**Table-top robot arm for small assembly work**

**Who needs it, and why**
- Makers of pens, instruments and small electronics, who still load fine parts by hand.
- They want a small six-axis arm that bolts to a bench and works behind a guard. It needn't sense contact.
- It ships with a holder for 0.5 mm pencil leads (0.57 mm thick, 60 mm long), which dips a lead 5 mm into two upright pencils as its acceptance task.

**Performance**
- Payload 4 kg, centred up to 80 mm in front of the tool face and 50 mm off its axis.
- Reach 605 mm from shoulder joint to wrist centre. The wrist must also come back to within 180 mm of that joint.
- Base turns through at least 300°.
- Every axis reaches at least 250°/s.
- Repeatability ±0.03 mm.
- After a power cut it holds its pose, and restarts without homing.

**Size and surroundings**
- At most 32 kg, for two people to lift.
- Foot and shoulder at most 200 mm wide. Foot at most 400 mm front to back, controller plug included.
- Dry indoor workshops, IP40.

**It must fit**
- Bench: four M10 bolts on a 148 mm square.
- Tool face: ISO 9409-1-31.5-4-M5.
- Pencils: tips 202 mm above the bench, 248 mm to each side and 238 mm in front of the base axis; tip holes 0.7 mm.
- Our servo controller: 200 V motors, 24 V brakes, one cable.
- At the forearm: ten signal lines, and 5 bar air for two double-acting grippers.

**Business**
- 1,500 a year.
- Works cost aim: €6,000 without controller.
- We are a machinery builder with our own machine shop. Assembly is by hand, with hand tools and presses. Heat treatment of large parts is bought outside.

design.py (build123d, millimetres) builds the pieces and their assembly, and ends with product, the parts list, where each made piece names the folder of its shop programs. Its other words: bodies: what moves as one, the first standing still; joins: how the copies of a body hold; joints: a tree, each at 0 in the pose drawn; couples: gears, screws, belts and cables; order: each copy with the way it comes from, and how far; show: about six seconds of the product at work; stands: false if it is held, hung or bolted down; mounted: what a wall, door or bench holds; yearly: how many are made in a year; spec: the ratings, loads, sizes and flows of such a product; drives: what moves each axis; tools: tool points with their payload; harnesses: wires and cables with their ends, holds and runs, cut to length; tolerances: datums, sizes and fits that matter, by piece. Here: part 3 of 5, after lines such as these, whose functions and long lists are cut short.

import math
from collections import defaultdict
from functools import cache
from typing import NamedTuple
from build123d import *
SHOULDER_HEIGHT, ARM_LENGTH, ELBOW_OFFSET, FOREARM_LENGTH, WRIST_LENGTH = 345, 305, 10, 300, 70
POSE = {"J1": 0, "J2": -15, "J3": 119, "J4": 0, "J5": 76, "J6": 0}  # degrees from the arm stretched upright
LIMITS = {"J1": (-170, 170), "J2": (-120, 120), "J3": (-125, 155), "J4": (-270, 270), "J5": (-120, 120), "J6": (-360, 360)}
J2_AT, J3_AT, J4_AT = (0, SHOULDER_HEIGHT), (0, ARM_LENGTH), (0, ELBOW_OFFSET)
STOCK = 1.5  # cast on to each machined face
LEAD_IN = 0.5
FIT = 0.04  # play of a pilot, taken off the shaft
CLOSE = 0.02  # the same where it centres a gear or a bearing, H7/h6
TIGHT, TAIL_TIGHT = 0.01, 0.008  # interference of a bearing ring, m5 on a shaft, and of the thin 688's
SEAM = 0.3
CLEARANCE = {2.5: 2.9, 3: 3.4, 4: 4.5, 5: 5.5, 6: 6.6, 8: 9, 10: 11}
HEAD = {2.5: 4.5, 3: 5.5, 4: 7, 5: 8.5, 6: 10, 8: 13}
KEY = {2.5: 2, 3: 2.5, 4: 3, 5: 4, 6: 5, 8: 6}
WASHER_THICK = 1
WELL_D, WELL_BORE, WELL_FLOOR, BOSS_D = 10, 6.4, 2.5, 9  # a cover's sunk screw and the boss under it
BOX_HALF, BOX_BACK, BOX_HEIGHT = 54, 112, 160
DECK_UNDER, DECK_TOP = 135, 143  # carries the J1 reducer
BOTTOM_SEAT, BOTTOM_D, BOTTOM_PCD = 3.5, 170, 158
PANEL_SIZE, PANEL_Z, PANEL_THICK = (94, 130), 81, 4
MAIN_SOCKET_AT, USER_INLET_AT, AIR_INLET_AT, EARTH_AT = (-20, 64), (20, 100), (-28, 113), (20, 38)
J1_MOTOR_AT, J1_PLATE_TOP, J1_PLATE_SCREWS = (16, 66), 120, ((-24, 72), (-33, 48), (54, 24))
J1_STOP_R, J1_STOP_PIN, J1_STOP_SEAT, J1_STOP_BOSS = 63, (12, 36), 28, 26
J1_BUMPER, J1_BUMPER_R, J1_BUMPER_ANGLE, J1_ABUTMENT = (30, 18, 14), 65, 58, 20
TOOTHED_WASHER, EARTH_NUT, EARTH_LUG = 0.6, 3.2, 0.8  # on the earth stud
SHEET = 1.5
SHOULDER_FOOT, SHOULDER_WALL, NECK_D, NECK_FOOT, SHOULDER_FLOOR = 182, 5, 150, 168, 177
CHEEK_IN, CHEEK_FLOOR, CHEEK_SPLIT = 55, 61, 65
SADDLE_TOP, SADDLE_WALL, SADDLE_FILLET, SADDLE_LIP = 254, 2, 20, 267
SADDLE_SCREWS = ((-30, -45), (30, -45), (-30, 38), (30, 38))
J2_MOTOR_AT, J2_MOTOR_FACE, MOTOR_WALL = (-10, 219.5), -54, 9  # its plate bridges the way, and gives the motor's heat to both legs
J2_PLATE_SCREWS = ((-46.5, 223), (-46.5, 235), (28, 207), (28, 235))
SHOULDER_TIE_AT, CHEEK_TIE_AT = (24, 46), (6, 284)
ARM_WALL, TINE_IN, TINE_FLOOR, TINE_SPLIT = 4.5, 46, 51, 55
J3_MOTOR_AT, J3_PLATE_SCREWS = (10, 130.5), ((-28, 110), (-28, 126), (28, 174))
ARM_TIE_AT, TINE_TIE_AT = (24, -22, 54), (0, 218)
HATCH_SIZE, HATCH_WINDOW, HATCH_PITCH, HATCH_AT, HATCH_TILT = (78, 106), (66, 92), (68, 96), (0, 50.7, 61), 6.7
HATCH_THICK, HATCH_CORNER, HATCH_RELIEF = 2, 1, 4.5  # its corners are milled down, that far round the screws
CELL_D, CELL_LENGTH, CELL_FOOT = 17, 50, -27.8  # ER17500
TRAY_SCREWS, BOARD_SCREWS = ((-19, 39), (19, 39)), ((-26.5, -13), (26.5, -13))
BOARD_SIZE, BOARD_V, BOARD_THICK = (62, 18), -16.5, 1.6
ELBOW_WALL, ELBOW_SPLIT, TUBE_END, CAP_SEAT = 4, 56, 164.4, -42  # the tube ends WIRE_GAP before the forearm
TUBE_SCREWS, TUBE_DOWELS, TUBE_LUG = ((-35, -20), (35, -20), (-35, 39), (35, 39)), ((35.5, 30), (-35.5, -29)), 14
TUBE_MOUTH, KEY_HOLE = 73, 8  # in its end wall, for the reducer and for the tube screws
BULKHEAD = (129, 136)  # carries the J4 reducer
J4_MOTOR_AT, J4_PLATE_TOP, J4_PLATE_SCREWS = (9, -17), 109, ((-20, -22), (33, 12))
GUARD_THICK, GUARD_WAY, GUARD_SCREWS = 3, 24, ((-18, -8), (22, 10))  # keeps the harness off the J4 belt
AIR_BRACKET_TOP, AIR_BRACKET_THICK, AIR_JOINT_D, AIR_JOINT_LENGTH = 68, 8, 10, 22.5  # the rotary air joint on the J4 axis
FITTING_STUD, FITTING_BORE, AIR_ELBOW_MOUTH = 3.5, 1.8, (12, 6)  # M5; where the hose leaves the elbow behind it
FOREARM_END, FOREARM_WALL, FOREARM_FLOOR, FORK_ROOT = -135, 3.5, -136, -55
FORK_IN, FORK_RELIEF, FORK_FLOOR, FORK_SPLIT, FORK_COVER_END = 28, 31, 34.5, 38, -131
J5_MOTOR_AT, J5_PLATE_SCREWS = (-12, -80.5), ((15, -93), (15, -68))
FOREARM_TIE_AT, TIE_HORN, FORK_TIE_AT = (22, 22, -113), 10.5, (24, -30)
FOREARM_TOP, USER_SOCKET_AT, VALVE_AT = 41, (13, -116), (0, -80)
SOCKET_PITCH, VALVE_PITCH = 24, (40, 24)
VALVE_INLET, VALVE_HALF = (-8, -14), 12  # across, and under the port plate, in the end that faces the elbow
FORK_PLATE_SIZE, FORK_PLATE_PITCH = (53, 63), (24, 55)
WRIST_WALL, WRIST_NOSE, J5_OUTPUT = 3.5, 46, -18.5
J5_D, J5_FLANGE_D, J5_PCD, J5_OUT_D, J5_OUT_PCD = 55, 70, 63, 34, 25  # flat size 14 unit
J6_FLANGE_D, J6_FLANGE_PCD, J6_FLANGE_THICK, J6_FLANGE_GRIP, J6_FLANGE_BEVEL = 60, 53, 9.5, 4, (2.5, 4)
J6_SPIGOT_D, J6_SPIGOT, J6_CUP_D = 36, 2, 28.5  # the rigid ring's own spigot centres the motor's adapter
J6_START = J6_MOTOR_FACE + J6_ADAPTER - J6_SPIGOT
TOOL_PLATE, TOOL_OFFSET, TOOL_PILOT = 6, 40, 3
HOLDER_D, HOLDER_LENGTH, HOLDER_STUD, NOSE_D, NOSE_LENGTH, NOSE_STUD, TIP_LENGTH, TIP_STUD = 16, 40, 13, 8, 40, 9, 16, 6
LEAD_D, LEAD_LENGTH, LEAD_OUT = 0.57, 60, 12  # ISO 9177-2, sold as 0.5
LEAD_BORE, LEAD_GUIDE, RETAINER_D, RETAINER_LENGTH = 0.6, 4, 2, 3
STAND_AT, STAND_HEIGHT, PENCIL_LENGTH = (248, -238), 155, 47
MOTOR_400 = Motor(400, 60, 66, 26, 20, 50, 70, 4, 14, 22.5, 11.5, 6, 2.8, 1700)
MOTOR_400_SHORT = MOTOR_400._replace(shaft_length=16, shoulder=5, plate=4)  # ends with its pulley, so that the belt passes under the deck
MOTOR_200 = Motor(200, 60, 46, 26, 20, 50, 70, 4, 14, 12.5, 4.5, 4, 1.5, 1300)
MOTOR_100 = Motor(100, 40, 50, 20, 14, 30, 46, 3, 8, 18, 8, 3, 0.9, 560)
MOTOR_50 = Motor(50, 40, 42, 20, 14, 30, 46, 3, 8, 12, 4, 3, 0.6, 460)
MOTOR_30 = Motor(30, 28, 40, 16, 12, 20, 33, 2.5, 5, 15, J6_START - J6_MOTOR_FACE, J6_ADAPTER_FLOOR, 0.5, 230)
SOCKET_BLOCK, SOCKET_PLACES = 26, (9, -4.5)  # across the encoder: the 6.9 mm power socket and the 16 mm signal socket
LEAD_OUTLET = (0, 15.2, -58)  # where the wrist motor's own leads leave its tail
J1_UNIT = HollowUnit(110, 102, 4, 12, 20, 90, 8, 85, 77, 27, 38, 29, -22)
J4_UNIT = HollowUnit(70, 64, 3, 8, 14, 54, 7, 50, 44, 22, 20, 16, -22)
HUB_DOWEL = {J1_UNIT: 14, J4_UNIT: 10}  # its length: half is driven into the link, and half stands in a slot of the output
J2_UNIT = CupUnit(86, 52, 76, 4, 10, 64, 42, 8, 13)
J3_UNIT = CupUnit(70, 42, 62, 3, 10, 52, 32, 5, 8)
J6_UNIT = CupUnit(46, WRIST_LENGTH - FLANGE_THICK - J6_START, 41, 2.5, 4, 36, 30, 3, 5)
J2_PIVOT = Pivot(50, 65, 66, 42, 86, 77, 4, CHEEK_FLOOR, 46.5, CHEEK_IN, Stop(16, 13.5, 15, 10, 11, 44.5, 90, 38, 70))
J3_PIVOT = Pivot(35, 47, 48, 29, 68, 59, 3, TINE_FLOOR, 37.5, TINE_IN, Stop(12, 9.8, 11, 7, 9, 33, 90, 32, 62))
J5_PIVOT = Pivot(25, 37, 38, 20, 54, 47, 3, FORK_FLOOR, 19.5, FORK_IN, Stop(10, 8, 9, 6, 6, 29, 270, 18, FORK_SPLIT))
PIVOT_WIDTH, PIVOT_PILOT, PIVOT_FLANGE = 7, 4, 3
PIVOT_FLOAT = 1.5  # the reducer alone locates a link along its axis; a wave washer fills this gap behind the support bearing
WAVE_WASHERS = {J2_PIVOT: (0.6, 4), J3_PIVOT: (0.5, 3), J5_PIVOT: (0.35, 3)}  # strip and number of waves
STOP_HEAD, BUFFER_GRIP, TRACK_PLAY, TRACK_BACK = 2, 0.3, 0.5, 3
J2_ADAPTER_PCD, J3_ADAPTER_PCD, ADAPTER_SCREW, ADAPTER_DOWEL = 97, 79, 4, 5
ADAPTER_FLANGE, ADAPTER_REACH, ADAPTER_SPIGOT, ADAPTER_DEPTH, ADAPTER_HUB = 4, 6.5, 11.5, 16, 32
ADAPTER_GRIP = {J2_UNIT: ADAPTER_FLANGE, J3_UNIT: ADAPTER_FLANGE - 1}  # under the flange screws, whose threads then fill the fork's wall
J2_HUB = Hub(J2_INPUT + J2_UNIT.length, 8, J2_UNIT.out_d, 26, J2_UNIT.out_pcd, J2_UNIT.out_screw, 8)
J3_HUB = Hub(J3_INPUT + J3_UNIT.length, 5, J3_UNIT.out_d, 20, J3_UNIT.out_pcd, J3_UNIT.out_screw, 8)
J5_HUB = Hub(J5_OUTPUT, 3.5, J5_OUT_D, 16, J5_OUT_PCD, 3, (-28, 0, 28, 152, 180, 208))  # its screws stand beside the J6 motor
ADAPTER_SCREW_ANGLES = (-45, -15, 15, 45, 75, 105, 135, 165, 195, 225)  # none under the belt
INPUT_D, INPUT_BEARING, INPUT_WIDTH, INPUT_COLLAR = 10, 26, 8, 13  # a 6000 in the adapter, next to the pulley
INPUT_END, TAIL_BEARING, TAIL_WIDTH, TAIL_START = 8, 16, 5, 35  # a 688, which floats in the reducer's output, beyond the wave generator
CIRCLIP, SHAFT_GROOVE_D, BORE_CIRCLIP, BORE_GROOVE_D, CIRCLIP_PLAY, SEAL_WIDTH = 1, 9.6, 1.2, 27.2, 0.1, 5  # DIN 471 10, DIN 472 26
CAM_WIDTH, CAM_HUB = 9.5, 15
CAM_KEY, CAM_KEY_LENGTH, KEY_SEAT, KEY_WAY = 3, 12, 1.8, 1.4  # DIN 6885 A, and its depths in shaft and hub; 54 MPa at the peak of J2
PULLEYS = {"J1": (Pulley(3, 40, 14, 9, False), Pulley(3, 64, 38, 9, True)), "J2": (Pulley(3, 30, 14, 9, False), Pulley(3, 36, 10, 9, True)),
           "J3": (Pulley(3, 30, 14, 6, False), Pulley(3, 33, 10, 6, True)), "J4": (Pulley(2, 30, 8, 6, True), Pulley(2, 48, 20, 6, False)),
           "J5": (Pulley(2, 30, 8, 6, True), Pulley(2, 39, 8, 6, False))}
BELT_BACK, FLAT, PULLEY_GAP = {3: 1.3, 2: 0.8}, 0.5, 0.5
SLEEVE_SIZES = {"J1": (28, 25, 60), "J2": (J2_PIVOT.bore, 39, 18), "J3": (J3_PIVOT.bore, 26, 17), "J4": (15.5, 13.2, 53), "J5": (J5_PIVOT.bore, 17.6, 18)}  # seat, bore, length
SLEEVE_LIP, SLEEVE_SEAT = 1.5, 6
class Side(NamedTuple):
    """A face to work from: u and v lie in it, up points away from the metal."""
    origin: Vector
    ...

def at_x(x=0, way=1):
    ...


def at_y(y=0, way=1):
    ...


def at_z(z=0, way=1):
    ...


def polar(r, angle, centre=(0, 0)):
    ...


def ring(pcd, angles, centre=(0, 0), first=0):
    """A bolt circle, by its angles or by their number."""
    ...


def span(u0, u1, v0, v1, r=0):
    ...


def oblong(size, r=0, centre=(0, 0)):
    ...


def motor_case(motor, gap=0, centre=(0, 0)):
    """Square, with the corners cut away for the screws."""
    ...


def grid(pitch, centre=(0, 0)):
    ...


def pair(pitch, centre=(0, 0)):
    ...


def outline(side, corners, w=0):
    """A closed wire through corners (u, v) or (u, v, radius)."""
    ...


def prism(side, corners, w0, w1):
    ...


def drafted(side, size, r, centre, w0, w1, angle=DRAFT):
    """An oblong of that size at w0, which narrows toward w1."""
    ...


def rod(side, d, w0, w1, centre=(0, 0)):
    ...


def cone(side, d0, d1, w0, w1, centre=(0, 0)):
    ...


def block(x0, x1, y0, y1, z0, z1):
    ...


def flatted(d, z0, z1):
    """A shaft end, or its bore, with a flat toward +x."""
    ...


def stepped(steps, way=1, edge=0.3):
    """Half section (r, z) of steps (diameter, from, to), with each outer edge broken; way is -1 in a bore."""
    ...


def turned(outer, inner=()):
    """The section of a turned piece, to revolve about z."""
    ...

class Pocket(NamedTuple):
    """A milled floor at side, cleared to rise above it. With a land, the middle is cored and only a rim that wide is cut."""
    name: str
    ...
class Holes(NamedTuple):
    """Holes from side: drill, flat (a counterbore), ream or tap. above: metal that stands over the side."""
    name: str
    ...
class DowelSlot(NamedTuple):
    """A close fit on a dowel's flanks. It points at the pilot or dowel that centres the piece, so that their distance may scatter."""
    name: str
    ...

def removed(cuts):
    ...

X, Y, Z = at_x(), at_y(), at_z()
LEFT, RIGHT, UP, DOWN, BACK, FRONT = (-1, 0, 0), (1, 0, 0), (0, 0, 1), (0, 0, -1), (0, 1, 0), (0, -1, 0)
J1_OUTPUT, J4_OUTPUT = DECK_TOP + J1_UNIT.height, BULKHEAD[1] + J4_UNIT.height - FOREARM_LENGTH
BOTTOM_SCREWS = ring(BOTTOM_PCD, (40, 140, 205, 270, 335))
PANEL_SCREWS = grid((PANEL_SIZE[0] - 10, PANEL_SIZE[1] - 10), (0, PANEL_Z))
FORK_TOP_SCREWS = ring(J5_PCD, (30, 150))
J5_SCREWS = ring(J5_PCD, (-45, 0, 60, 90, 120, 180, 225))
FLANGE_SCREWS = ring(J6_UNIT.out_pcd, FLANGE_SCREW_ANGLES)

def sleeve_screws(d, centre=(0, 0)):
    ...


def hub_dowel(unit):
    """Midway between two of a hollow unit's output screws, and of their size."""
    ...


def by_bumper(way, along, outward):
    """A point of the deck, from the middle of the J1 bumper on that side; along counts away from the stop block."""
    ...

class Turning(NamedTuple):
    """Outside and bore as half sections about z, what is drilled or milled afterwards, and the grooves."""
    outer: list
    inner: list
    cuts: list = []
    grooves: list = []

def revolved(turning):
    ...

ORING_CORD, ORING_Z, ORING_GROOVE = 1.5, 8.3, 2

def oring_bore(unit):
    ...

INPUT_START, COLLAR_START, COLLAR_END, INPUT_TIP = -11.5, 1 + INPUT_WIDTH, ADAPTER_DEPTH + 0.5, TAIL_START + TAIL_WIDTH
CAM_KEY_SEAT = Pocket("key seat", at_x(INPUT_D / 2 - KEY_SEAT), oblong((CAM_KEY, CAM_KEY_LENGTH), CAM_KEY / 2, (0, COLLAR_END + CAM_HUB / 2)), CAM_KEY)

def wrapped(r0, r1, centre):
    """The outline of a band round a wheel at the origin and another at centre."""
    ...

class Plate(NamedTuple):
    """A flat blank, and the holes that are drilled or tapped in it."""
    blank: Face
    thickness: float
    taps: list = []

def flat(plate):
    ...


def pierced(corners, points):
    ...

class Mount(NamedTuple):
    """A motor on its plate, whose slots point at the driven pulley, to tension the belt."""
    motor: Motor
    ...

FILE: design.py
MOUNTS = {
    "J1": Mount(MOTOR_400_SHORT, J1_MOTOR_AT, (0, 0), J1_PLATE_SCREWS, 5,
                [(-41, 34, 4), (34, 34, 4), (48, 16, 4), (62, 16, 4), (62, 32, 4), (46.5, 48, 4), (46.5, 96.5, 6), (-14.5, 96.5, 6), (-41, 66, 4)]),
    "J2": Mount(MOTOR_400, J2_MOTOR_AT, J2_AT, J2_PLATE_SCREWS, 5,
                [(-39, 189.5, 6), (20, 189.5, 7), (20, 201, 3), (36.5, 201, 5), (36.5, 242.5, 5), (20, 242.5, 2), (20, 249.5, 5), (-39, 249.5, 5),
                 (-39, 241, 3), (-52.8, 241, 5), (-52.8, 217.5, 5), (-39, 217.5, 3)]),
    "J3": Mount(MOTOR_200, J3_MOTOR_AT, J3_AT, J3_PLATE_SCREWS, 4, [(-34.5, 100.5, 4), (40, 100.5, 6), (40, 181.5, 5), (18, 181.5, 5), (4, 160.5, 4), (-20, 160.5, 6), (-20, 134, 2), (-34.5, 134, 4)]),
    "J4": Mount(MOTOR_100, J4_MOTOR_AT, J4_AT, J4_PLATE_SCREWS, 4,
                [(-26, -28, 3), (-11, -37, 3), (29, -37, 4), (29, -2, 3), (38.5, 6, 3), (38.5, 18, 5), (17, 18, 4), (17, 3, 3), (-11, 3, 3), (-26, -6, 3)]),
    "J5": Mount(MOTOR_50, J5_MOTOR_AT, (0, 0), J5_PLATE_SCREWS, 3, span(-32, 21, -100.5, -60.5, 4))}


def motor_plate(joint):
    motor, at, driven, screws, screw, corners = MOUNTS[joint]
    with BuildSketch() as blank:
        add(Face(outline(Z, corners)))
        with Locations(at):
            Circle(motor.pilot / 2 + 0.15, mode=Mode.SUBTRACT)
        with Locations(*screws):
            SlotCenterToCenter(1.6, CLEARANCE[screw], math.degrees(math.atan2(driven[1] - at[1], driven[0] - at[0])), mode=Mode.SUBTRACT)
    face, through = at_z(motor.plate), motor.plate + 1.5
    guard = [Holes("guard screws", face, GUARD_SCREWS, 3, through)] * (joint == "J4")
    return Plate(blank.face(), motor.plate, [Holes("motor screws", face, ring(motor.pcd, 4, at, 45), motor.screw, through), *guard])


def bottom_plate():
    with BuildSketch() as blank:
        Circle(BOTTOM_D / 2 - SEAM)
        add(Face(outline(Z, span(SEAM - 52, 52 - SEAM, 40, BOX_BACK - 4 - SEAM, 6))))
        with Locations(*BOTTOM_SCREWS):
            Circle(CLEARANCE[3] / 2, mode=Mode.SUBTRACT)
    return Plate(blank.face(), SHEET)


MAIN_SOCKET_BODY, MAIN_SOCKET_PITCH, MAIN_SOCKET_FLANGE, MAIN_PLUG_LENGTH = (28, 60), (30, 70), 4, 140


def connector_panel():
    with BuildSketch() as blank:
        add(Face(outline(Z, oblong(PANEL_SIZE, 5, (0, PANEL_Z)))))
        add(Face(outline(Z, oblong([s + 0.6 for s in MAIN_SOCKET_BODY], 3, MAIN_SOCKET_AT))), mode=Mode.SUBTRACT)
        with Locations(USER_INLET_AT):
            Circle(7.5, mode=Mode.SUBTRACT)
        with Locations(*PANEL_SCREWS):
            Circle(CLEARANCE[4] / 2, mode=Mode.SUBTRACT)
    face = at_z(PANEL_THICK)
    return Plate(blank.face(), PANEL_THICK, [Holes("socket screws", face, grid(MAIN_SOCKET_PITCH, MAIN_SOCKET_AT) + pair(SOCKET_PITCH, USER_INLET_AT), 3, 6),
                                             Holes("earth screw", face, [EARTH_AT], 4, 6), Holes("air inlet", face, [AIR_INLET_AT], 5, 6)])


def hatch():
    return Plate(pierced(oblong([s - 1.5 for s in HATCH_SIZE], 4.5), grid(HATCH_PITCH)), HATCH_THICK)


HATCH_RELIEFS = [Pocket("corner relief", at_z(HATCH_CORNER), oblong((16, 16), HATCH_RELIEF, p)) for p in grid([s + 16 - 2 * HATCH_RELIEF for s in HATCH_PITCH])]


def fork_plate():
    return Plate(pierced(oblong(FORK_PLATE_SIZE, 3), grid(FORK_PLATE_PITCH)), 1)


def belt_guard():
    """Lies beside the J4 motor on its plate, and leaves the ways to the tube screws open."""
    r = GUARD_WAY / 2
    way = [(-r, -14, 2), (-r, ELBOW_OFFSET + r, r - 0.5), (r, ELBOW_OFFSET + r, r - 0.5), (r, 4, 1.5)]
    corners = [*way, (28, 4, 2), (28, 43, 3), (-22, 43, 3), (-38, 25, 3), (-38, -14, 3)]
    return Plate(pierced(corners, GUARD_SCREWS), GUARD_THICK)


def air_bracket():
    """Stands on two spacers behind the belt guard, and passes the corner of the J4 motor."""
    corners = [(-23, -13, 4), (-13, -13, 1), (-13, -9.8, 1), (0.6, 3.8, 1), (27, 3.8, 4), (27, 16, 4), (-4, 16, 6), (-23, -4, 4)]
    face, through = at_z(AIR_BRACKET_THICK), AIR_BRACKET_THICK + 1.5
    return Plate(Face(outline(Z, corners)), AIR_BRACKET_THICK, [Holes("air way", face, [J4_AT], 5, through), Holes("screws", face, GUARD_SCREWS, CLEARANCE[3], through, "drill")])


def make_air_bracket():
    return flat(air_bracket())


def make_belt_guard():
    return flat(belt_guard())


def make_motor_plate(joint):
    return flat(motor_plate(joint))


def make_bottom_plate():
    return flat(bottom_plate())


def make_connector_panel():
    return flat(connector_panel())


def make_hatch():
    with BuildPart() as part:
        add(flat(hatch()))
        add(removed(HATCH_RELIEFS), mode=Mode.SUBTRACT)
    return part.part


def make_fork_plate():
    return flat(fork_plate())


BOARD_HOLES = [(u, v - BOARD_V) for u, v in BOARD_SCREWS]
CELL_SOCKETS, BUS_SOCKETS = [(u, 4) for u in (17, 7, -3, -13)], [(-7, -4.5), (13, -4.5)]  # the fourth cell socket is the spare
ENCODER_NETS = ("+5V", "GND", "D+", "D-", "SCREEN", "VB")


def make_encoder_board():
    return flat(Plate(pierced(oblong(BOARD_SIZE, 1), BOARD_HOLES), BOARD_THICK))


# ================================================================ bought pieces
def tube(d, bore, z0, z1):
    with BuildPart() as part:
        with BuildSketch(Plane.XY.offset(z0)):
            Circle(d / 2)
            if bore:
                Circle(bore / 2, mode=Mode.SUBTRACT)
        extrude(amount=z1 - z0)
    return part.part


def hexagon(across, z0, z1):
    return prism(Z, ring(across / math.cos(math.pi / 6), 6), z0, z1)


def make_screw(d, length):
    with BuildPart() as part:
        revolve(turned([(0.38 * d, -length), (d / 2, 0.12 * d - length), (d / 2, 0), (HEAD[d] / 2, 0), (HEAD[d] / 2, 0.9 * d), (HEAD[d] / 2 - 0.09 * d, d)]), Axis.Z)
        add(hexagon(KEY[d], 0.45 * d, d), mode=Mode.SUBTRACT)
    return part.part


def make_washer_screw(d, length):
    with BuildPart() as part:
        add([make_screw(d, length), rod(Z, 2 * d, -WASHER_THICK, 0)])
    return part.part


def make_button_screw(d, length):
    with BuildPart() as part:
        revolve(turned([(0.38 * d, -length), (d / 2, 0.12 * d - length), (d / 2, 0), (0.95 * d, 0), (0.95 * d, 0.08 * d), (0.75 * d, 0.38 * d, 0.9 * d), (0.42 * d, 0.55 * d)]), Axis.Z)
        add(hexagon(0.62 * d, 0.2 * d, d), mode=Mode.SUBTRACT)
    return part.part


def make_set_screw(d, length):
    with BuildPart() as part:
        revolve(turned([(0.38 * d, -length), (d / 2, 0.12 * d - length), (d / 2, 0)]), Axis.Z)
        add(hexagon(d / 2, -d / 2, 0), mode=Mode.SUBTRACT)
    return part.part


def make_nut(d, height):
    with BuildPart() as part:
        add(hexagon(HEAD[d], 0, height))
        Hole(d / 2)
    return part.part


def make_pin(d, length):
    return revolved(Turning(stepped([(d, 0, length)], edge=d / 10), []))


def make_bearing_ring(bore, outside, width, inner):
    parting, rib = bore + 0.32 * (outside - bore), 0.4
    if inner:
        return revolved(Turning([(parting / 2 + r, width * z) for r, z in ((0, 0), (0, 0.3), (rib, 0.3), (rib, 0.7), (0, 0.7), (0, 1))], [(bore / 2, 0), (bore / 2, width)]))
    return revolved(Turning(stepped([(outside, 0, width)]), [(parting / 2 + 0.05 + r, width * z) for r, z in ((0, 0), (0, 0.295), (rib, 0.295), (rib, 0.705), (0, 0.705), (0, 1))]))


def make_circlip(d, bore, thickness):
    with BuildPart() as part:  # without the eyes for the pliers
        add(tube(d, bore, 0, thickness))
        add(block(-d, 0, -1.5, 1.5, 0, thickness), mode=Mode.SUBTRACT)
    return part.part


def make_wave_washer(pivot):
    """Its waves are drawn 0.15 into the trunnion's shoulder, on which they press."""
    strip, waves = WAVE_WASHERS[pivot]
    rise, middle, sections = PIVOT_FLOAT + 0.15 - strip, 6 * waves, []
    for angle in (180 * k / middle for k in range(2 * middle + 1)):
        z, across = rise * (1 - math.cos(math.radians(waves * angle))) / 2, Side(Vector(), Vector(polar(1, angle)), Vector(UP), Vector(polar(1, angle + 90)))
        sections.append(outline(across, span(pivot.journal / 2 + 0.25, pivot.journal / 2 + 1.85, z, z + strip)))
    with BuildPart() as part:
        add([Solid.make_loft(half, ruled=True) for half in (sections[:middle + 1], sections[middle:])])
    return part.part


def make_stop_buffer(stop):
    return tube(stop.buffer, stop.nose - BUFFER_GRIP, 0, stop.buffer_length)


def make_toothed_washer():
    with BuildPart() as part:
        add(tube(8, 4.3, 0, TOOTHED_WASHER))
        with PolarLocations(4, 8):
            Box(2, 1.2, 4, mode=Mode.SUBTRACT)
    return part.part


def motor_flange(motor):
    return {60: 6, 40: 5, 28: 2.5}[motor.square]


def motor_sockets(motor):
    """The mouths of the power socket and of the socket for encoder and brake, which face +y. The wrist motor has leads instead."""
    return [(x, motor.square / 2 - 1, -motor.stator - motor.brake - motor.encoder / 2) for x in SOCKET_PLACES]


def make_stator(motor):
    """Flange, case and winding. The flange's face is z = 0 and the shaft points to +z."""
    flange = motor_flange(motor)
    with BuildPart() as part:
        add(prism(Z, oblong((motor.square, motor.square), motor.square / 8), -flange, 0))
        add(prism(Z, motor_case(motor), -motor.stator, -flange))
        add(rod(Z, motor.pilot - CLOSE, 0, 2.5))
        add([rod(Z, motor.square / 2 + 0.8, -motor.stator, -8), rod(Z, motor.shaft + 0.06, -8, 3)], mode=Mode.SUBTRACT)
        with Locations(*ring(motor.pcd, 4, first=45)):
            Hole(CLEARANCE[motor.screw] / 2)
    return part.part


def make_rotor(motor):
    with BuildPart() as part:
        add([rod(Z, motor.shaft, -motor.stator - motor.brake - 3, 3), rod(Z, motor.square / 2, 0.2 - motor.stator, -8.2)])
        add([rod(Z, motor.shaft + 2, 3, motor.shoulder), flatted(motor.shaft, motor.shoulder, motor.shaft_length)])
    return part.part


def make_brake(motor):
    return tube(motor.square - 2, motor.shaft + 0.06, -motor.stator - motor.brake, -motor.stator)


def make_encoder(motor):
    top = -motor.stator - motor.brake
    with BuildPart() as part:
        revolve(turned(stepped([(0.75 * motor.square, top - motor.encoder, top)], edge=1)), Axis.Z)
        if motor is MOTOR_30:
            add(block(-3, 3, 0, LEAD_OUTLET[1] + 2.5, LEAD_OUTLET[2] - 6, LEAD_OUTLET[2]))
        else:
            _, y, z = motor_sockets(motor)[0]
            add(block(-SOCKET_BLOCK / 2, SOCKET_BLOCK / 2, 0, y, z - 0.3 * motor.encoder, z + 0.3 * motor.encoder))
        add(rod(Z, motor.shaft + 2, top - 4, top), mode=Mode.SUBTRACT)
    return part.part


def make_hollow_ring(unit):
    with BuildPart() as part:
        revolve(turned(stepped([(unit.pilot - FIT, -unit.pilot_length, 0), (unit.d, 0, unit.ring)]),
                       stepped([(unit.shaft + 0.06, -unit.pilot_length, 2), (unit.hub + 0.06, 2, unit.ring)], -1)), Axis.Z)
        with Locations(*ring(unit.pcd, unit.count)):
            Hole(CLEARANCE[unit.screw] / 2)
    return part.part


def hollow_taps(unit):
    return [Holes("output", at_z(unit.height), ring(unit.hub_pcd, unit.count), unit.screw, 2.5 * unit.screw)]


def make_hollow_hub(unit):
    dowel = DowelSlot("dowel", at_z(unit.height), hub_dowel(unit), (0, 0), unit.screw, HUB_DOWEL[unit] / 2 + 0.5)
    return revolved(Turning(stepped([(unit.hub - FIT, 2.1, unit.height)]), stepped([(0.72 * unit.hub, 2.1, 12), (unit.shaft + 0.06, 12, unit.height)], -1), [*hollow_taps(unit), dowel]))


def make_hollow_cam(unit):
    with BuildPart() as part:
        add([flatted(unit.shaft, unit.shaft_end, -unit.pilot_length - 1), rod(Z, unit.shaft, -unit.pilot_length - 1, unit.height - 2), rod(Z, 0.72 * unit.hub - 0.2, 2.3, 11.8)])
        Hole(unit.bore / 2)
    return part.part


def housing_taps(unit):
    return [Holes("housing", at_z(J6_SPIGOT * (unit is J6_UNIT), -1), ring(unit.pcd, unit.count), unit.screw, 3 * unit.screw)]


def output_taps(unit):
    return [Holes("output", at_z(unit.length), FLANGE_SCREWS if unit is J6_UNIT else ring(unit.out_pcd, 8), unit.out_screw, unit.floor)]


def make_cup_housing(unit):
    """The rigid ring with the outer race of the crossed roller bearing."""
    start, length = WRIST_NOSE - J6_START, unit.length - 2.5
    outside, bore = [(unit.d - CLOSE, 0, length)], [(unit.out_d, 0, length)]
    if unit is J6_UNIT:
        outside = [(J6_SPIGOT_D - CLOSE, 0, J6_SPIGOT), (unit.d - CLOSE, J6_SPIGOT, length)]
        bore = [(J6_CUP_D, 0, J6_CAM_WIDTH), (unit.out_d, J6_CAM_WIDTH, length)]
    with BuildPart() as part:
        add(revolved(Turning(stepped(outside), stepped(bore, -1), housing_taps(unit))))
        if unit is J6_UNIT:
            rim, top, (narrower, lower) = J6_FLANGE_D / 2, start + J6_FLANGE_THICK, J6_FLANGE_BEVEL
            revolve(turned([(rim - LEAD_IN, start), (rim, start + LEAD_IN), (rim, top - lower), (rim - narrower, top)], [(unit.d / 2 - 0.5, z) for z in (start, top)]), Axis.Z)
            with BuildSketch(Plane.XY.offset(start + J6_FLANGE_GRIP)):  # scallops, in which the screws' heads sink
                with PolarLocations(J6_FLANGE_PCD / 2 + 2, 6, 30):
                    SlotCenterToCenter(4, WELL_BORE)
            extrude(amount=J6_FLANGE_THICK, mode=Mode.SUBTRACT)
            with Locations(*ring(J6_FLANGE_PCD, 6, first=30)):
                Hole(CLEARANCE[3] / 2)
    return part.part

def make_cup_output(unit, hub):
    """The flexible cup with the inner race, the spigot, and the boss for the input shaft's tail bearing."""
    floor, boss = unit.length - unit.floor, TAIL_START - ADAPTER_REACH
    with BuildPart() as part:
        revolve(turned(stepped([(unit.out_d - FIT, ADAPTER_SPIGOT - ADAPTER_REACH + 0.3, unit.length), (hub.spigot - CLOSE, unit.length, unit.length + hub.web)], edge=LEAD_IN)), Axis.Z)
        add(rod(Z, unit.out_d - 2, 0, floor), mode=Mode.SUBTRACT)
        add(rod(Z, TAIL_BEARING + 6, boss, floor))
        revolve(turned(stepped([(TAIL_BEARING + TIGHT, boss, boss + TAIL_WIDTH + 1), (INPUT_END, boss + TAIL_WIDTH + 1, boss + TAIL_WIDTH + 2)], -1)[:3]), Axis.Z, mode=Mode.SUBTRACT)
        add(removed(output_taps(unit)), mode=Mode.SUBTRACT)
    return part.part


def make_cup_cam(unit):
    """The wave generator, dished over the adapter's hub. It is keyed, and pressed on (H7/p6) up to the shaft's collar, behind a circlip."""
    # An oval cam in a thin bearing, drawn round in every unit
    rim = ADAPTER_SPIGOT - ADAPTER_DEPTH
    with BuildPart() as part:
        add([rod(Z, unit.out_d - 2.1, rim, rim + CAM_WIDTH), rod(Z, 2 * INPUT_D, 0, CAM_HUB)])
        add([rod(Z, ADAPTER_HUB + 2, rim, 0), block(0, INPUT_D / 2 + KEY_WAY, -CAM_KEY / 2, CAM_KEY / 2, 0, CAM_HUB)], mode=Mode.SUBTRACT)
        revolve(turned(stepped([(INPUT_D, 0, CAM_HUB)], -1, LEAD_IN)), Axis.Z, mode=Mode.SUBTRACT)
    return part.part


def make_cam_key():
    with BuildPart() as part:
        with BuildSketch():
            SlotOverall(CAM_KEY_LENGTH, CAM_KEY, rotation=90)
        extrude(amount=CAM_KEY)
    return part.part


def make_j6_output():
    """The flexible cup, whose closed end lies inside the inner race."""
    with BuildPart() as part:
        revolve(turned(stepped([(J6_CUP_D - FIT, 0, J6_UNIT.length / 2), (J6_UNIT.out_d - FIT, J6_UNIT.length / 2, J6_UNIT.length)])), Axis.Z)
        add([rod(Z, J6_CUP_D - 2, 0, J6_UNIT.length - J6_UNIT.floor), rod(Z, 12, J6_UNIT.length - 2.5, J6_UNIT.length), *removed(output_taps(J6_UNIT))], mode=Mode.SUBTRACT)
    return part.part


J6_CAM_WIDTH, J6_CAM_HUB = 5, 13
J6_CAM_TAPS = [Holes("set screw", at_x(J6_CAM_HUB / 2), [(0, J6_CAM_WIDTH + 2.7)], 3, (J6_CAM_HUB - MOTOR_30.shaft) / 2 + FLAT)]


def make_j6_cam():
    """A set screw in its hub bears on the motor shaft's flat."""
    length = MOTOR_30.shaft_length - MOTOR_30.shoulder
    with BuildPart() as part:
        add([rod(Z, J6_CUP_D - 2.1, 0, J6_CAM_WIDTH), rod(Z, J6_CAM_HUB, 0, length)])
        add([flatted(MOTOR_30.shaft + TIGHT, 0, length), *removed(J6_CAM_TAPS)], mode=Mode.SUBTRACT)
    return part.part


J5_LENGTH, J5_FLANGE, J5_FLOOR = FORK_SPLIT + J5_OUTPUT, FORK_SPLIT - FORK_FLOOR, 5
J5_HOUSING_TAPS, J5_OUTPUT_TAPS = [Holes("cover", at_z(0, -1), FORK_TOP_SCREWS, 3, J5_FLANGE)], [Holes("output", at_z(J5_LENGTH), ring(J5_HUB.pcd, J5_HUB.angles), 3, J5_FLOOR)]


def make_flat_housing():
    return revolved(Turning(stepped([(J5_FLANGE_D, 0, J5_FLANGE), (J5_D - CLOSE, J5_FLANGE, J5_LENGTH - 2.5)]), stepped([(INPUT_END + 0.06, 0, J5_FLANGE), (J5_OUT_D + 0.02, J5_FLANGE, J5_LENGTH - 2.5)], -1),
                            [*J5_HOUSING_TAPS, Holes("flange", at_z(0, -1), J5_SCREWS, CLEARANCE[3], J5_FLANGE, "drill")]))


def make_flat_output():
    cup = at_z(J5_FLANGE, -1)
    return revolved(Turning(stepped([(J5_OUT_D - FIT, J5_FLANGE + 0.1, J5_LENGTH), (J5_HUB.spigot - CLOSE, J5_LENGTH, J5_LENGTH + J5_HUB.web)]), [], [
        *J5_OUTPUT_TAPS, Holes("cup", cup, [(0, 0)], J5_OUT_D - 2, J5_LENGTH - J5_FLANGE - J5_FLOOR, "flat"), Holes("tail bearing", cup, [(0, 0)], INPUT_END + 0.06, J5_LENGTH - J5_FLANGE + 0.5, "flat")]))


def make_flat_cam():
    """Its shaft runs in two bearings of the unit's own, one in the housing and one in the output."""
    with BuildPart() as part:
        add([flatted(INPUT_END, -8.5, -0.3), rod(Z, INPUT_END, -0.3, J5_LENGTH), rod(Z, J5_OUT_D - 2.1, 4.2, 10.3)])
    return part.part


def pulley_radius(pulley):
    """Over the teeth."""
    return pulley.teeth * pulley.pitch / (2 * math.pi) - 0.127 * pulley.pitch


def pulley_taps(pulley):
    return [Holes("set screw", at_x(pulley_radius(pulley)), [(0, pulley.width / 2)], 3, pulley_radius(pulley) - pulley.bore / 2 + FLAT)]


def make_pulley(pulley):
    r, width = pulley_radius(pulley), pulley.width
    with BuildPart() as part:
        with BuildSketch():
            Circle(r)
            with PolarLocations(r - 0.08 * pulley.pitch, pulley.teeth):
                Circle(0.3 * pulley.pitch, mode=Mode.SUBTRACT)
        extrude(amount=width)
        if pulley.flanged:
            add([rod(Z, 2 * r + 1.1 * pulley.pitch, z, z + 0.7) for z in (0, width - 0.7)])
        add([flatted(pulley.bore + 0.02, 0, width), *removed(pulley_taps(pulley))], mode=Mode.SUBTRACT)
    return part.part


def make_belt(joint):
    """The driven pulley is at the origin."""
    # Only its back is drawn, lying on the pulleys' teeth
    (small, large), mount = PULLEYS[joint], MOUNTS[joint]
    motor_at = (mount.at[0] - mount.driven[0], mount.at[1] - mount.driven[1])
    outer, inner = (wrapped(pulley_radius(large) + more, pulley_radius(small) + more, motor_at) for more in (BELT_BACK[small.pitch], 0.01))
    with BuildPart() as part:
        extrude(Face(outer, [inner]), small.belt, dir=(0, 0, 1))
    return part.part


def make_oring(unit):
    with BuildPart() as part:
        Torus((oring_bore(unit) + ORING_CORD) / 2, ORING_CORD / 2)
    return part.part


PLUG_LOCKS = Holes("plug locks", at_z(MAIN_SOCKET_FLANGE), ring(MAIN_SOCKET_PITCH[1], (90, 270)), 3, MAIN_SOCKET_FLANGE)


def make_main_socket():
    with BuildPart() as part:
        add([prism(Z, oblong(MAIN_SOCKET_BODY, 3), -10, 22), prism(Z, oblong([s + 8 for s in MAIN_SOCKET_PITCH], 4), 0, MAIN_SOCKET_FLANGE)])
        add(PLUG_LOCKS.solids(), mode=Mode.SUBTRACT)
        with Locations(*grid(MAIN_SOCKET_PITCH)):
            Hole(CLEARANCE[3] / 2)
    return part.part


def make_main_plug():
    with BuildPart() as part:
        add(drafted(Z, (46, 80), 8, (0, 0), 7.5, 115))
        fillet(part.edges().group_by(Axis.Z)[-1], 4)
        add([hexagon(32, 115, 123), rod(Z, 29, 123, MAIN_PLUG_LENGTH)])
        add([rod(Z, 7, MAIN_SOCKET_FLANGE, 8, p) for p in PLUG_LOCKS.points])
        add([prism(Z, oblong([s + 0.1 for s in MAIN_SOCKET_BODY], 3), 0, 22), *(prism(Z, oblong((8, 12), 3, (0, 1.07 * v)), 10.5, 120) for _, v in PLUG_LOCKS.points)], mode=Mode.SUBTRACT)
        with Locations(*PLUG_LOCKS.points):
            Hole(CLEARANCE[3] / 2)
    return part.part


def make_user_socket():
    with BuildPart() as part:
        add(prism(Z, oblong((32, 22), 4), 0, 2.5))
        revolve(turned(stepped([(14.7, -8, 1), (17, 1, 11)], edge=0.8)), Axis.Z)
        with Locations(*pair(SOCKET_PITCH)):
            Hole(CLEARANCE[3] / 2)
    return part.part


def make_air_inlet():
    with BuildPart() as part:
        add([cone(Z, 2.4, 3.1, -10, -7), rod(Z, 2.7, -7, -4), rod(Z, 5, -4, 0), hexagon(10, 0, 9), rod(Z, 9, 9, 15)])
        add([rod(Z, 1.8, -10, 3), rod(Z, 4, 3, 15)], mode=Mode.SUBTRACT)
    return part.part


def make_air_joint_stem():
    with BuildPart() as part:
        add([rod(Z, 5, -FITTING_STUD, 0), hexagon(8, 0, 4), rod(Z, 4, 4, 12)])
        add(rod(Z, FITTING_BORE, -FITTING_STUD, 12), mode=Mode.SUBTRACT)
    return part.part


def make_air_joint_rotor():
    """Its ball bearing, seal and collet are not drawn."""
    with BuildPart() as part:
        revolve(turned(stepped([(AIR_JOINT_D, 4.2, AIR_JOINT_LENGTH - 2), (8, AIR_JOINT_LENGTH - 2, AIR_JOINT_LENGTH)])), Axis.Z)
        add([rod(Z, 4 + FIT, 4, 12.05), rod(Z, 2.5, 12, AIR_JOINT_LENGTH)], mode=Mode.SUBTRACT)
    return part.part


def make_air_elbow():
    reach, height = AIR_ELBOW_MOUTH
    with BuildPart() as part:
        add([rod(Z, 5, -FITTING_STUD, 0), rod(Z, 8, 0, 10), hexagon(7, 10, 13), rod(Y, 5, 0, reach, (0, height))])
        add([rod(Z, FITTING_BORE + 0.4, -FITTING_STUD, height + 1.5), rod(Y, FITTING_BORE, 0, reach, (0, height))], mode=Mode.SUBTRACT)
    return part.part


def make_valve_block():
    """The port plate, with four switched ports and a direct one, and the two valves under it. One inlet feeds them all."""
    ports = [*grid((20, 16)), (0, 0)]
    with BuildPart() as part:
        add([prism(Z, oblong((48, 36), 4), 0, 3.5), prism(Z, oblong((30, 26), 3), -8, 0), *(block(x - 7, x + 7, -VALVE_HALF, VALVE_HALF, -18, -8) for x in (-8, 8))])
        add([rod(Z, 8, 3.5, 5, p) for p in ports])
        add([rod(Y, 2.5, VALVE_HALF - 5, VALVE_HALF, VALVE_INLET), *(rod(Z, 4, -5, 5, p) for p in ports)], mode=Mode.SUBTRACT)
        with Locations(*grid(VALVE_PITCH)):
            Hole(CLEARANCE[3] / 2)
    return part.part


def make_tie_mount():
    with BuildPart() as part:
        add(prism(Z, oblong((10, 17), 2), 0, 4.5))
        add([rod(Z, CLEARANCE[3], 0, 3), rod(Z, 6.2, 2.5, 5), block(-6, 6, 3.6, 7, 1.5, 3)], mode=Mode.SUBTRACT)
    return part.part


def make_blanking_plug():
    r = KEY_HOLE / 2
    return revolved(Turning([(r - 0.3, -4), (r + 0.1, -3), (r - 0.3, -3), (r + 0.1, -2), (r - 0.3, -2), (r, -1), (r + 0.9, -1), (r + 0.9, 0)], []))


def make_cell():
    return revolved(Turning(stepped([(CELL_D, 0, CELL_LENGTH - 1), (5, CELL_LENGTH - 1, CELL_LENGTH)]), []))


def make_spare_socket():
    with BuildPart() as part:
        add([block(-3, 3, -2.25, 2.25, 0, 6), block(-2.5, 2.5, -1.75, 1.75, 6, 10)])
    return part.part


def make_stand():
    return revolved(Turning(stepped([(44, 0, 6), (19, 6, STAND_HEIGHT - 5), (30, STAND_HEIGHT - 5, STAND_HEIGHT)], edge=LEAD_IN), [], [Holes("pencil", at_z(STAND_HEIGHT), [(0, 0)], 12, 60, "flat")]))


def make_pencil():
    return revolved(Turning([(6, -60), (6, PENCIL_LENGTH - 28), (1.5, PENCIL_LENGTH - 4), (0.7, PENCIL_LENGTH - 4), (0.7, PENCIL_LENGTH)], [],
                            [Holes("lead", at_z(PENCIL_LENGTH), [(0, 0)], LEAD_BORE + 0.1, 20, "flat")]))


class Link(NamedTuple):
    body: str
    frame: Location

    def point(self, *p):
        return [round(v, 4) for v in (self.frame * Pos(*p)).position]

    def way(self, *v):
        return [round(c, 6) for c in (self.frame * Pos(*v)).position - self.frame.position]

    def carrying(self, body):
        return self._replace(body=body)


BASE = Link("base", Location())
SHOULDER = Link("shoulder", Rot(Z=POSE["J1"]))
ARM = Link("upper arm", SHOULDER.frame * Pos(Z=SHOULDER_HEIGHT) * Rot(X=POSE["J2"]))
ELBOW = Link("elbow", ARM.frame * Pos(Z=ARM_LENGTH) * Rot(X=POSE["J3"]))
FOREARM = Link("forearm", ELBOW.frame * Pos(0, ELBOW_OFFSET, FOREARM_LENGTH) * Rot(Z=POSE["J4"]))
WRIST = Link("wrist", FOREARM.frame * Rot(X=POSE["J5"]))
HAND = Link("flange", WRIST.frame * Pos(Z=WRIST_LENGTH) * Rot(Z=POSE["J6"]))

PLACES, BODIES, JOINS, JOINTS, COUPLES, ORDER, MOTORS = defaultdict(list), defaultdict(list), [], [], [], [], {}


def put(piece, link, place=Location()):
    """Places one more copy of a piece, and gives its name."""
    PLACES[piece].append(link.frame * place)
    BODIES[link.body].append(f"{piece}-{len(PLACES[piece])}")
    return BODIES[link.body][-1]


def copies(piece, shape):
    return [place * shape for place in PLACES[piece]]


def step(names, link, way, travel=60):
    return {"put": [names] if isinstance(names, str) else names, "from": link.way(*way), "travel": travel}


def group(name, first, *steps):
    """What is built aside, ready to go in as one."""
    ORDER.append({"group": name, "steps": [{"put": [first] if isinstance(first, str) else first}, *steps]})
    return "@" + name


def screws(link, side, points, d, length, grip, kind="Screw", travel=0):
    """A set of screws into side, through grip."""
    return step([put(f"{kind} M{d:g}x{length}", link, side.place(*p, grip)) for p in points], link, side.up, travel or length + 5)


def join(a, b, how):
    JOINS.append([a, b, how])
    return a


def hinge(name, link, body, at, axis, **more):
    JOINTS.append({"name": name, "type": "hinge", "on": link.body, "moves": body, "at": link.point(*at), "axis": link.way(*axis), **more})


def main_axis(joint, link, moved, at, axis):
    hinge(joint, link, moved.body, at, axis, range=[limit - POSE[joint] for limit in LIMITS[joint]])


def reduction(joint, follower, ratio, cam, output):
    COUPLES.append({"follows": follower, "drive": joint, "ratio": -ratio, "between": [cam, output], "unit": True})


def servomotor(joint, link, motor, face, at, sockets):
    """Its four parts, with the flange on face and the sockets toward that way."""
    place = Plane(face.at(*at), x_dir=Vector(sockets).cross(face.up), z_dir=face.up).location
    parts = [put(f"{part} {motor.watts} W", link, place) for part in ("Stator", "Brake", "Encoder")]
    parts.insert(1, put(f"Rotor {motor.watts} W" + " short" * (motor is MOTOR_400_SHORT), link.carrying(f"{joint} rotor"), place))
    hinge(f"{joint} rotor", link, f"{joint} rotor", face.at(*at), [abs(c) for c in face.up])
    MOTORS[joint] = (parts, Link(link.body, link.frame * place), motor)
    return parts, place


def motor_screws(link, motor, face, at):
    flange = motor_flange(motor)
    return screws(link, face._replace(up=-face.up), ring(motor.pcd, 4, at, 45), motor.screw, int(flange + motor.plate), flange)


def pulley_steps(pulley, link, place, way):
    name = put(pulley.name, link, place)
    tip = place * at_x(pulley.bore / 2 - FLAT + 4).place(*pulley_taps(pulley)[0].points[0])
    return name, [step(name, link, way, 30), step(put("Set screw M3x4", link, tip), Link(link.body, link.frame * place), RIGHT, 20)]


def belt_drive(joint, link, face, sockets, belt_side, driven, screw_length, path=None, screw_kind="Screw"):
    """The motor on its plate, and the belt. face: under the motor's flange; belt_side: the pulleys' lower face."""
    mount, outward = MOUNTS[joint], face.up
    parts, place = servomotor(joint, link, mount.motor, face, mount.at, sockets)
    plate_top = face.raised(mount.motor.plate)
    lower = face if sum(outward) > 0 else plate_top._replace(up=-outward)
    plate = put(f"{joint} motor plate", link, lower.place())
    along = min((belt_side.at(w=w) - face.origin).dot(outward) for w in (0, PULLEYS[joint][0].width))
    pulley, fitting = pulley_steps(PULLEYS[joint][0], link.carrying(f"{joint} rotor"), place * Pos(Z=along), outward)
    drive = group(f"{joint} motor", parts, step(plate, link, outward), motor_screws(link, mount.motor, face, mount.at), *fitting)
    seat = plate_top._replace(up=-outward) if sum(outward) > 0 else face
    belt = put(f"{joint} belt", link, belt_side.place(*mount.driven, 1))
    COUPLES.append({"follows": f"{joint} rotor", "drive": f"{joint} input", "between": [pulley, driven], "belt": belt})
    return [{"put": [drive], "path": [link.way(*move) for move in path]} if path else step(drive, link, seat.up, 160),
            screws(link, seat, mount.screws, mount.screw, screw_length, mount.motor.plate + WASHER_THICK * (screw_kind == "Washer screw"), screw_kind), {"put": [belt], "in_place": "wound"}]


def hollow_reducer(joint, link, moved, unit, seat, at, first, screw_length):
    """A hollow unit with its pulley, dropped into its seat."""
    place, shaft = seat.place(*at), link.carrying(f"{joint} input")
    parts = [put(f"{joint} reducer ring", link, place * Rot(Z=first)), put(f"{joint} reducer output", link.carrying(moved.body), place), put(f"{joint} wave generator", shaft, place)]
    main_axis(joint, link, moved, seat.at(*at, unit.ring), UP)
    hinge(shaft.body, link, shaft.body, seat.at(*at), UP)
    reduction(joint, shaft.body, 50, parts[2], parts[1])
    pulley, fitting = pulley_steps(PULLEYS[joint][1], shaft, place * Pos(Z=unit.shaft_end), DOWN)  # its belt rings the harness, and is changed over the harness's near end, plugs and all
    return pulley, [step(group(f"{joint} reducer", parts, *fitting), link, UP, 90),
                    screws(link, seat, ring(unit.pcd, unit.count, at, first), unit.screw, screw_length, unit.ring)]


def hub_dowel_step(link, casting, unit, output):
    """The dowel is pressed into the bare casting, so that no force goes through the unit's bearing."""
    pin = put(f"Pin {unit.screw}x{HUB_DOWEL[unit]}", link, Pos(*hub_dowel(unit), output - HUB_DOWEL[unit] / 2))
    return step(join(pin, casting, "press"), link, DOWN, 20)


def swinging_link(piece, link, fork):
    """The link, lowered into its fork."""
    casting = put(piece, link)
    ORDER.append(step(casting, fork, UP, 200))
    return casting


def sleeve_steps(joint, link, face, at, travel):
    return [step(put(f"{joint} sleeve", link, face.place(*at)), link, face.up, travel),
            screws(link, face, sleeve_screws(SLEEVE_SIZES[joint][0], at), 3, 5, SLEEVE_LIP, "Button screw")]


def fit_trunnion(joint, fork, link, castings, pivot, at, bearing):
    """The bearing is pressed into the casting that swings, through the fork's bore; the trunnion slides in it. Then the stop pin goes through the fork."""
    seat, race, tip = at_x(pivot.seat_x), at_x(pivot.bearing_x), at_x(pivot.stop.tip_x).place(*polar(pivot.stop.radius, pivot.stop.angle, at))
    body = put(f"{joint} trunnion", fork, seat.place(*at))
    rings = [join(put(f"Bearing {bearing} outer", link, race.place()), castings[1], "press"), put(f"Bearing {bearing} inner", fork, race.place(*at))]
    washer = put(f"{joint} wave washer", fork, race.place(*at, PIVOT_WIDTH))
    ready = group(f"{joint} trunnion", body, *sleeve_steps(joint, fork, seat.raised(PIVOT_FLANGE), at, 30), step(washer, fork, LEFT, 20))
    pin = join(put(f"{joint} stop pin", fork, tip), castings[0], "press")
    stop = group(f"{joint} stop", pin, step(join(put(f"{joint} stop buffer", fork, tip), pin, "press"), fork, LEFT, 20))
    ORDER.extend([step(rings, fork, RIGHT), step(ready, fork, RIGHT, 40), screws(fork, seat, ring(pivot.pcd, 4, at, 45), pivot.screw, 8, PIVOT_FLANGE, "Button screw"), step(stop, fork, RIGHT)])


def fit_cartridge(joint, fork, link, unit, hub, pcd, floor, at, lengths):
    """Adapter, input shaft, cup unit and pulley go through the fork as one; the output is bolted through the bore opposite."""
    face, shaft_link = at_x(-floor - ADAPTER_FLANGE), fork.carrying(f"{joint} input")
    body, shaft = put(f"{joint} adapter", fork, face.place(*at)), put("Input shaft", shaft_link, face.place(*at))
    main = [put("Bearing 6000 outer", fork, face.place(*at, 1)), join(put("Bearing 6000 inner", shaft_link, face.place(*at, 1)), shaft, "press")]
    tail = [put("Bearing 688 outer", link, face.place(0, 0, TAIL_START)), join(put("Bearing 688 inner", shaft_link, face.place(*at, TAIL_START)), shaft, "press")]
    clips = [put("Shaft circlip", shaft_link, face.place(*at, w)) for w in (1 - CIRCLIP, COLLAR_END + CAM_HUB)]
    spindle = group(f"{joint} spindle", shaft, step(main, fork, LEFT, 40), step(clips[0], fork, LEFT, 40))
    seals = [put("Bore circlip", fork, face.place(*at, COLLAR_START)), join(put("Oil seal", fork, face.place(*at, ADAPTER_DEPTH - SEAL_WIDTH - 0.3)), body, "press"),
             put(f"{joint} O-ring", fork, face.place(*at, ORING_Z))]
    key = put("Cam key", shaft_link, face.place(*at) * CAM_KEY_SEAT.side.place(0, COLLAR_END + CAM_HUB / 2))
    cam = join(put(f"{joint} wave generator", shaft_link, face.place(*at, COLLAR_END)), shaft, "press")
    gear = [put(f"{joint} reducer ring", fork, face.place(*at, ADAPTER_REACH)), put(f"{joint} reducer output", link, face.place(0, 0, ADAPTER_REACH))]
    main_axis(joint, fork, link, X.at(*at), RIGHT)
    hinge(shaft_link.body, fork, shaft_link.body, face.at(*at, 5), RIGHT)
    reduction(joint, shaft_link.body, 100, cam, gear[1])
    pulley, fitting = pulley_steps(PULLEYS[joint][1], shaft_link, face.place(*at, -PULLEY_GAP - PULLEYS[joint][1].width), LEFT)
    dowel = join(put(f"Pin {ADAPTER_DOWEL}x8", fork, face.place(*polar(pcd / 2, 270, at))), body, "press")
    cartridge = group(f"{joint} cartridge", body, *(step(names, fork, RIGHT, 60) for names in (dowel, spindle, *seals)), step(key, fork, BACK, 20),
                      *(step(names, fork, RIGHT, 60) for names in (cam, clips[1], tail, gear)),
                      screws(fork, at_x(hub.x - unit.length, -1), ring(unit.pcd, unit.count, at), unit.screw, lengths[0], ADAPTER_REACH - unit.screw), *fitting)
    ORDER.extend([step(cartridge, fork, LEFT, 100), screws(fork, at_x(-floor, -1), ring(pcd, ADAPTER_SCREW_ANGLES, at), ADAPTER_SCREW, lengths[1], ADAPTER_GRIP[unit]),
                  screws(link, at_x(hub.x), ring(hub.pcd, hub.angles), hub.screw, lengths[2], hub.web, travel=130)])
    return pulley


def fit_cover(piece, link, side, points, place=Location(), floor=WELL_FLOOR):
    ORDER.extend([step(put(piece, link, place), link, side.up, 40), screws(link, side, points, 3, 6, floor, "Button screw")])


def fit_tie_mount(link, floor, at):
    fit_cover("Tie mount", link, at_x(floor + STOCK), [at], at_x(floor + STOCK).place(*at))


def assemble_base():
    ORDER.append({"put": [put("Base", BASE)]})
    deck = at_z(DECK_TOP)
    pulley, steps = hollow_reducer("J1", BASE, SHOULDER, J1_UNIT, deck, (0, 0), 10, 30)
    floor = Pos(Z=DECK_TOP + STOCK)
    stop_block, bonding = put("J1 stop block", BASE, floor), []
    for way in (-1, 1):
        bumper = put("Stop bumper", BASE, floor * Pos(by_bumper(way, 0, 0)) * Rot(Z=way * (J1_BUMPER_ANGLE - 90)))
        bonding.append(step(join(bumper, stop_block, "glue"), BASE, (way, 0, 0), 20))
        join(bumper, "Base-1", "glue")
    ORDER.extend([*steps, step(group("J1 stop", stop_block, *bonding), BASE, UP)])
    *motor, belt = belt_drive("J1", BASE, at_z(J1_PLATE_TOP - MOTOR_400_SHORT.plate), LEFT, at_z(DECK_TOP + J1_UNIT.shaft_end), pulley, 12)
    ORDER.extend([belt, *motor])  # the motor rises into the belt's loop, which is held open through the panel's window


def fit_panel():
    """Its sockets and earth stud are wired before it goes on. One nut locks the stud to the panel, the other clamps the lug."""
    back, inside = at_y(BOX_BACK + PANEL_THICK), at_y(BOX_BACK, -1)
    earthing = [step(put(piece, BASE, inside.place(*EARTH_AT, w + more)), BASE, FRONT, 20)
                for w in (0, TOOTHED_WASHER + EARTH_NUT + EARTH_LUG) for piece, more in (("Toothed washer", 0), ("Earth nut", TOOTHED_WASHER))]
    panel = group("panel", put("Connector panel", BASE, at_y(BOX_BACK + PANEL_THICK, -1).place()),
                  step(put("Main socket", BASE, back.place(*MAIN_SOCKET_AT)), BASE, BACK), screws(BASE, back, grid(MAIN_SOCKET_PITCH, MAIN_SOCKET_AT), 3, 8, MAIN_SOCKET_FLANGE),
                  step(put("User socket", BASE, back.place(*USER_INLET_AT)), BASE, BACK), screws(BASE, back, pair(SOCKET_PITCH, USER_INLET_AT), 3, 6, 2.5, "Button screw"),
                  step(put("Air inlet", BASE, back.place(*AIR_INLET_AT)), BASE, BACK), screws(BASE, back, [EARTH_AT], 4, 16, 0, "Button screw"), *earthing)
    ORDER.extend([step(panel, BASE, BACK), screws(BASE, at_y(BOX_BACK), PANEL_SCREWS, 4, 10, PANEL_THICK, "Button screw")])


def assemble_shoulder():
    casting = put("Shoulder", SHOULDER)
    pin = join(put("Stop pin 12x36", SHOULDER, Pos(0, -J1_STOP_R, NECK_FOOT + J1_STOP_SEAT - J1_STOP_PIN[1])), casting, "press")
    ORDER.extend([step(group("shoulder", casting, hub_dowel_step(SHOULDER, casting, J1_UNIT, J1_OUTPUT), step(pin, SHOULDER, DOWN)), SHOULDER, UP),
                  screws(SHOULDER, at_z(J1_OUTPUT), ring(J1_UNIT.hub_pcd, J1_UNIT.count), 4, 16, SHOULDER_FLOOR - J1_OUTPUT),
                  *sleeve_steps("J1", SHOULDER, at_z(SHOULDER_FLOOR), (0, 0), 300)])
    fit_tie_mount(SHOULDER, CHEEK_FLOOR, CHEEK_TIE_AT)
    before_arm = len(ORDER)
    arm = swinging_link("Upper arm", ARM, SHOULDER)
    pulley = fit_cartridge("J2", SHOULDER, ARM, J2_UNIT, J2_HUB, J2_ADAPTER_PCD, CHEEK_FLOOR, J2_AT, (12, 10, 20))
    fit_trunnion("J2", SHOULDER, ARM, (casting, arm), J2_PIVOT, J2_AT, 6810)
    arm_steps, ORDER[before_arm:] = ORDER[before_arm:], []
    *motor, belt = belt_drive("J2", SHOULDER, at_x(J2_MOTOR_FACE, -1), BACK, at_x(INPUT_START - CHEEK_SPLIT), pulley, 16, [(-11.3, 0, 0), (0, 0, 9), (-170, 0, 0)], "Washer screw")
    ORDER.extend(motor)
    fit_cover("Saddle cover", SHOULDER, at_z(SADDLE_TOP - SADDLE_WALL), SADDLE_SCREWS, floor=SADDLE_WALL)  # while a straight driver still reaches it
    ORDER.extend([*arm_steps, belt])


def assemble_upper_arm():
    fit_tie_mount(ARM, TINE_FLOOR, TINE_TIE_AT)
    elbow = swinging_link("Elbow", ELBOW, ARM)
    pulley = fit_cartridge("J3", ARM, ELBOW, J3_UNIT, J3_HUB, J3_ADAPTER_PCD, TINE_FLOOR, J3_AT, (10, 8, 12))
    fit_trunnion("J3", ARM, ELBOW, ("Upper arm-1", elbow), J3_PIVOT, J3_AT, 6807)
    ORDER.extend(belt_drive("J3", ARM, at_x(-TINE_FLOOR, -1), UP, at_x(-TINE_SPLIT - PULLEY_GAP - PULLEYS["J3"][1].width), pulley, 10))


def air_joint():
    """The forearm's hose turns the joint's rotor with it, and so is not twisted."""
    front, back, rotor = at_z(AIR_BRACKET_TOP), at_z(AIR_BRACKET_TOP - AIR_BRACKET_THICK, -1), ELBOW.carrying("air joint")
    unit = [put("Air joint stem", ELBOW, front.place(*J4_AT)), put("Air joint rotor", rotor, front.place(*J4_AT))]
    hinge(rotor.body, ELBOW, rotor.body, front.at(*J4_AT, 8), UP, range=list(LIMITS["J4"]))
    COUPLES.append({"follows": rotor.body, "drive": "J4", "ratio": 1, "cable": True})  # driven through the hose
    return group("air joint", put("Air bracket", ELBOW, Pos(back.origin)), step(unit, ELBOW, UP, 20), step(put("Air elbow", ELBOW, back.place(*J4_AT) * Rot(Z=180)), ELBOW, DOWN, 20))


def assemble_elbow():
    pulley, steps = hollow_reducer("J4", ELBOW, FOREARM, J4_UNIT, at_z(BULKHEAD[1]), J4_AT, 22.5, 20)
    plate = J4_PLATE_TOP - MOTOR_100.plate
    steps += belt_drive("J4", ELBOW, at_z(plate), BACK, at_z(BULKHEAD[1] + J4_UNIT.shaft_end), pulley, 10)
    steps += [step(put("Belt guard", ELBOW, Pos(Z=plate - GUARD_THICK)), ELBOW, DOWN, 100), step([put("Spacer", ELBOW, Pos(*p, AIR_BRACKET_TOP)) for p in GUARD_SCREWS], ELBOW, DOWN, 100),
              {"put": [air_joint()], "path": [ELBOW.way(-3, 5, -2), ELBOW.way(0, 0, -100)]}, screws(ELBOW, at_z(plate, -1), GUARD_SCREWS, 3, 50, plate - AIR_BRACKET_TOP + AIR_BRACKET_THICK)]
    dowels = [join(put("Pin 4x14", ELBOW, Pos(*p, ELBOW_SPLIT - 9)), "Elbow-1", "press") for p in TUBE_DOWELS]  # m6, driven into H7
    ORDER.extend([step(dowels, ELBOW, UP), step(group("elbow tube", put("Elbow tube", ELBOW), *steps), ELBOW, UP), screws(ELBOW, at_z(ELBOW_SPLIT), TUBE_SCREWS, 4, 25, TUBE_LUG),
                  step([join(put("Blanking plug", ELBOW, Pos(*p, TUBE_END)), "Elbow tube-1", "press") for p in TUBE_SCREWS], ELBOW, UP, 20)])


def assemble_forearm():
    top, root, casting = at_y(FOREARM_TOP), at_z(FORK_ROOT), put("Forearm", FOREARM)
    ORDER.extend([step(group("forearm", casting, hub_dowel_step(FOREARM, casting, J4_UNIT, J4_OUTPUT)), FOREARM, UP),
                  screws(FOREARM, at_z(J4_OUTPUT), ring(J4_UNIT.hub_pcd, J4_UNIT.count), 3, 12, FOREARM_FLOOR - J4_OUTPUT),
                  *sleeve_steps("J4", FOREARM, at_z(FOREARM_FLOOR), (0, 0), 240),
                  step(put("Valve block", FOREARM, top.place(*VALVE_AT)), FOREARM, BACK), screws(FOREARM, top, grid(VALVE_PITCH, VALVE_AT), 3, 8, 3.5, "Button screw")])
    fit_cover("User socket", FOREARM, top, pair(SOCKET_PITCH, USER_SOCKET_AT), top.place(*USER_SOCKET_AT))
    ORDER.extend([step(put("Fork plate", FOREARM, root.place()), FOREARM, UP, 110), screws(FOREARM, root, grid(FORK_PLATE_PITCH), 3, 5, 1, "Button screw")])
    fit_tie_mount(FOREARM, FORK_FLOOR, FORK_TIE_AT)
    wrist = swinging_link("Wrist", WRIST, FOREARM)
    place, shaft = at_x(-FORK_SPLIT).place(), FOREARM.carrying("J5 input")
    parts = [put("J5 reducer ring", FOREARM, place), put("J5 reducer output", WRIST, place), put("J5 wave generator", shaft, place)]
    main_axis("J5", FOREARM, WRIST, (0, 0, 0), RIGHT)
    hinge(shaft.body, FOREARM, shaft.body, (2 - FORK_SPLIT, 0, 0), RIGHT)
    reduction("J5", shaft.body, 80, parts[2], parts[1])
    pulley, fitting = pulley_steps(PULLEYS["J5"][1], shaft, place * Pos(Z=-8.5), LEFT)
    ORDER.extend([step(group("J5 reducer", parts, *fitting), FOREARM, LEFT), screws(FOREARM, at_x(-FORK_FLOOR, -1), J5_SCREWS, 3, 10, J5_FLANGE),
                  screws(WRIST, at_x(J5_OUTPUT), ring(J5_HUB.pcd, J5_HUB.angles), J5_HUB.screw, 8, J5_HUB.web, travel=90)])
    fit_trunnion("J5", FOREARM, WRIST, ("Forearm-1", wrist), J5_PIVOT, (0, 0), 6805)
    ORDER.extend(belt_drive("J5", FOREARM, at_x(-FORK_FLOOR, -1), DOWN, at_x(-FORK_SPLIT - 8.5), pulley, 8))


TOOL_LENGTH = TOOL_PLATE + HOLDER_LENGTH + NOSE_LENGTH + TIP_LENGTH + LEAD_OUT
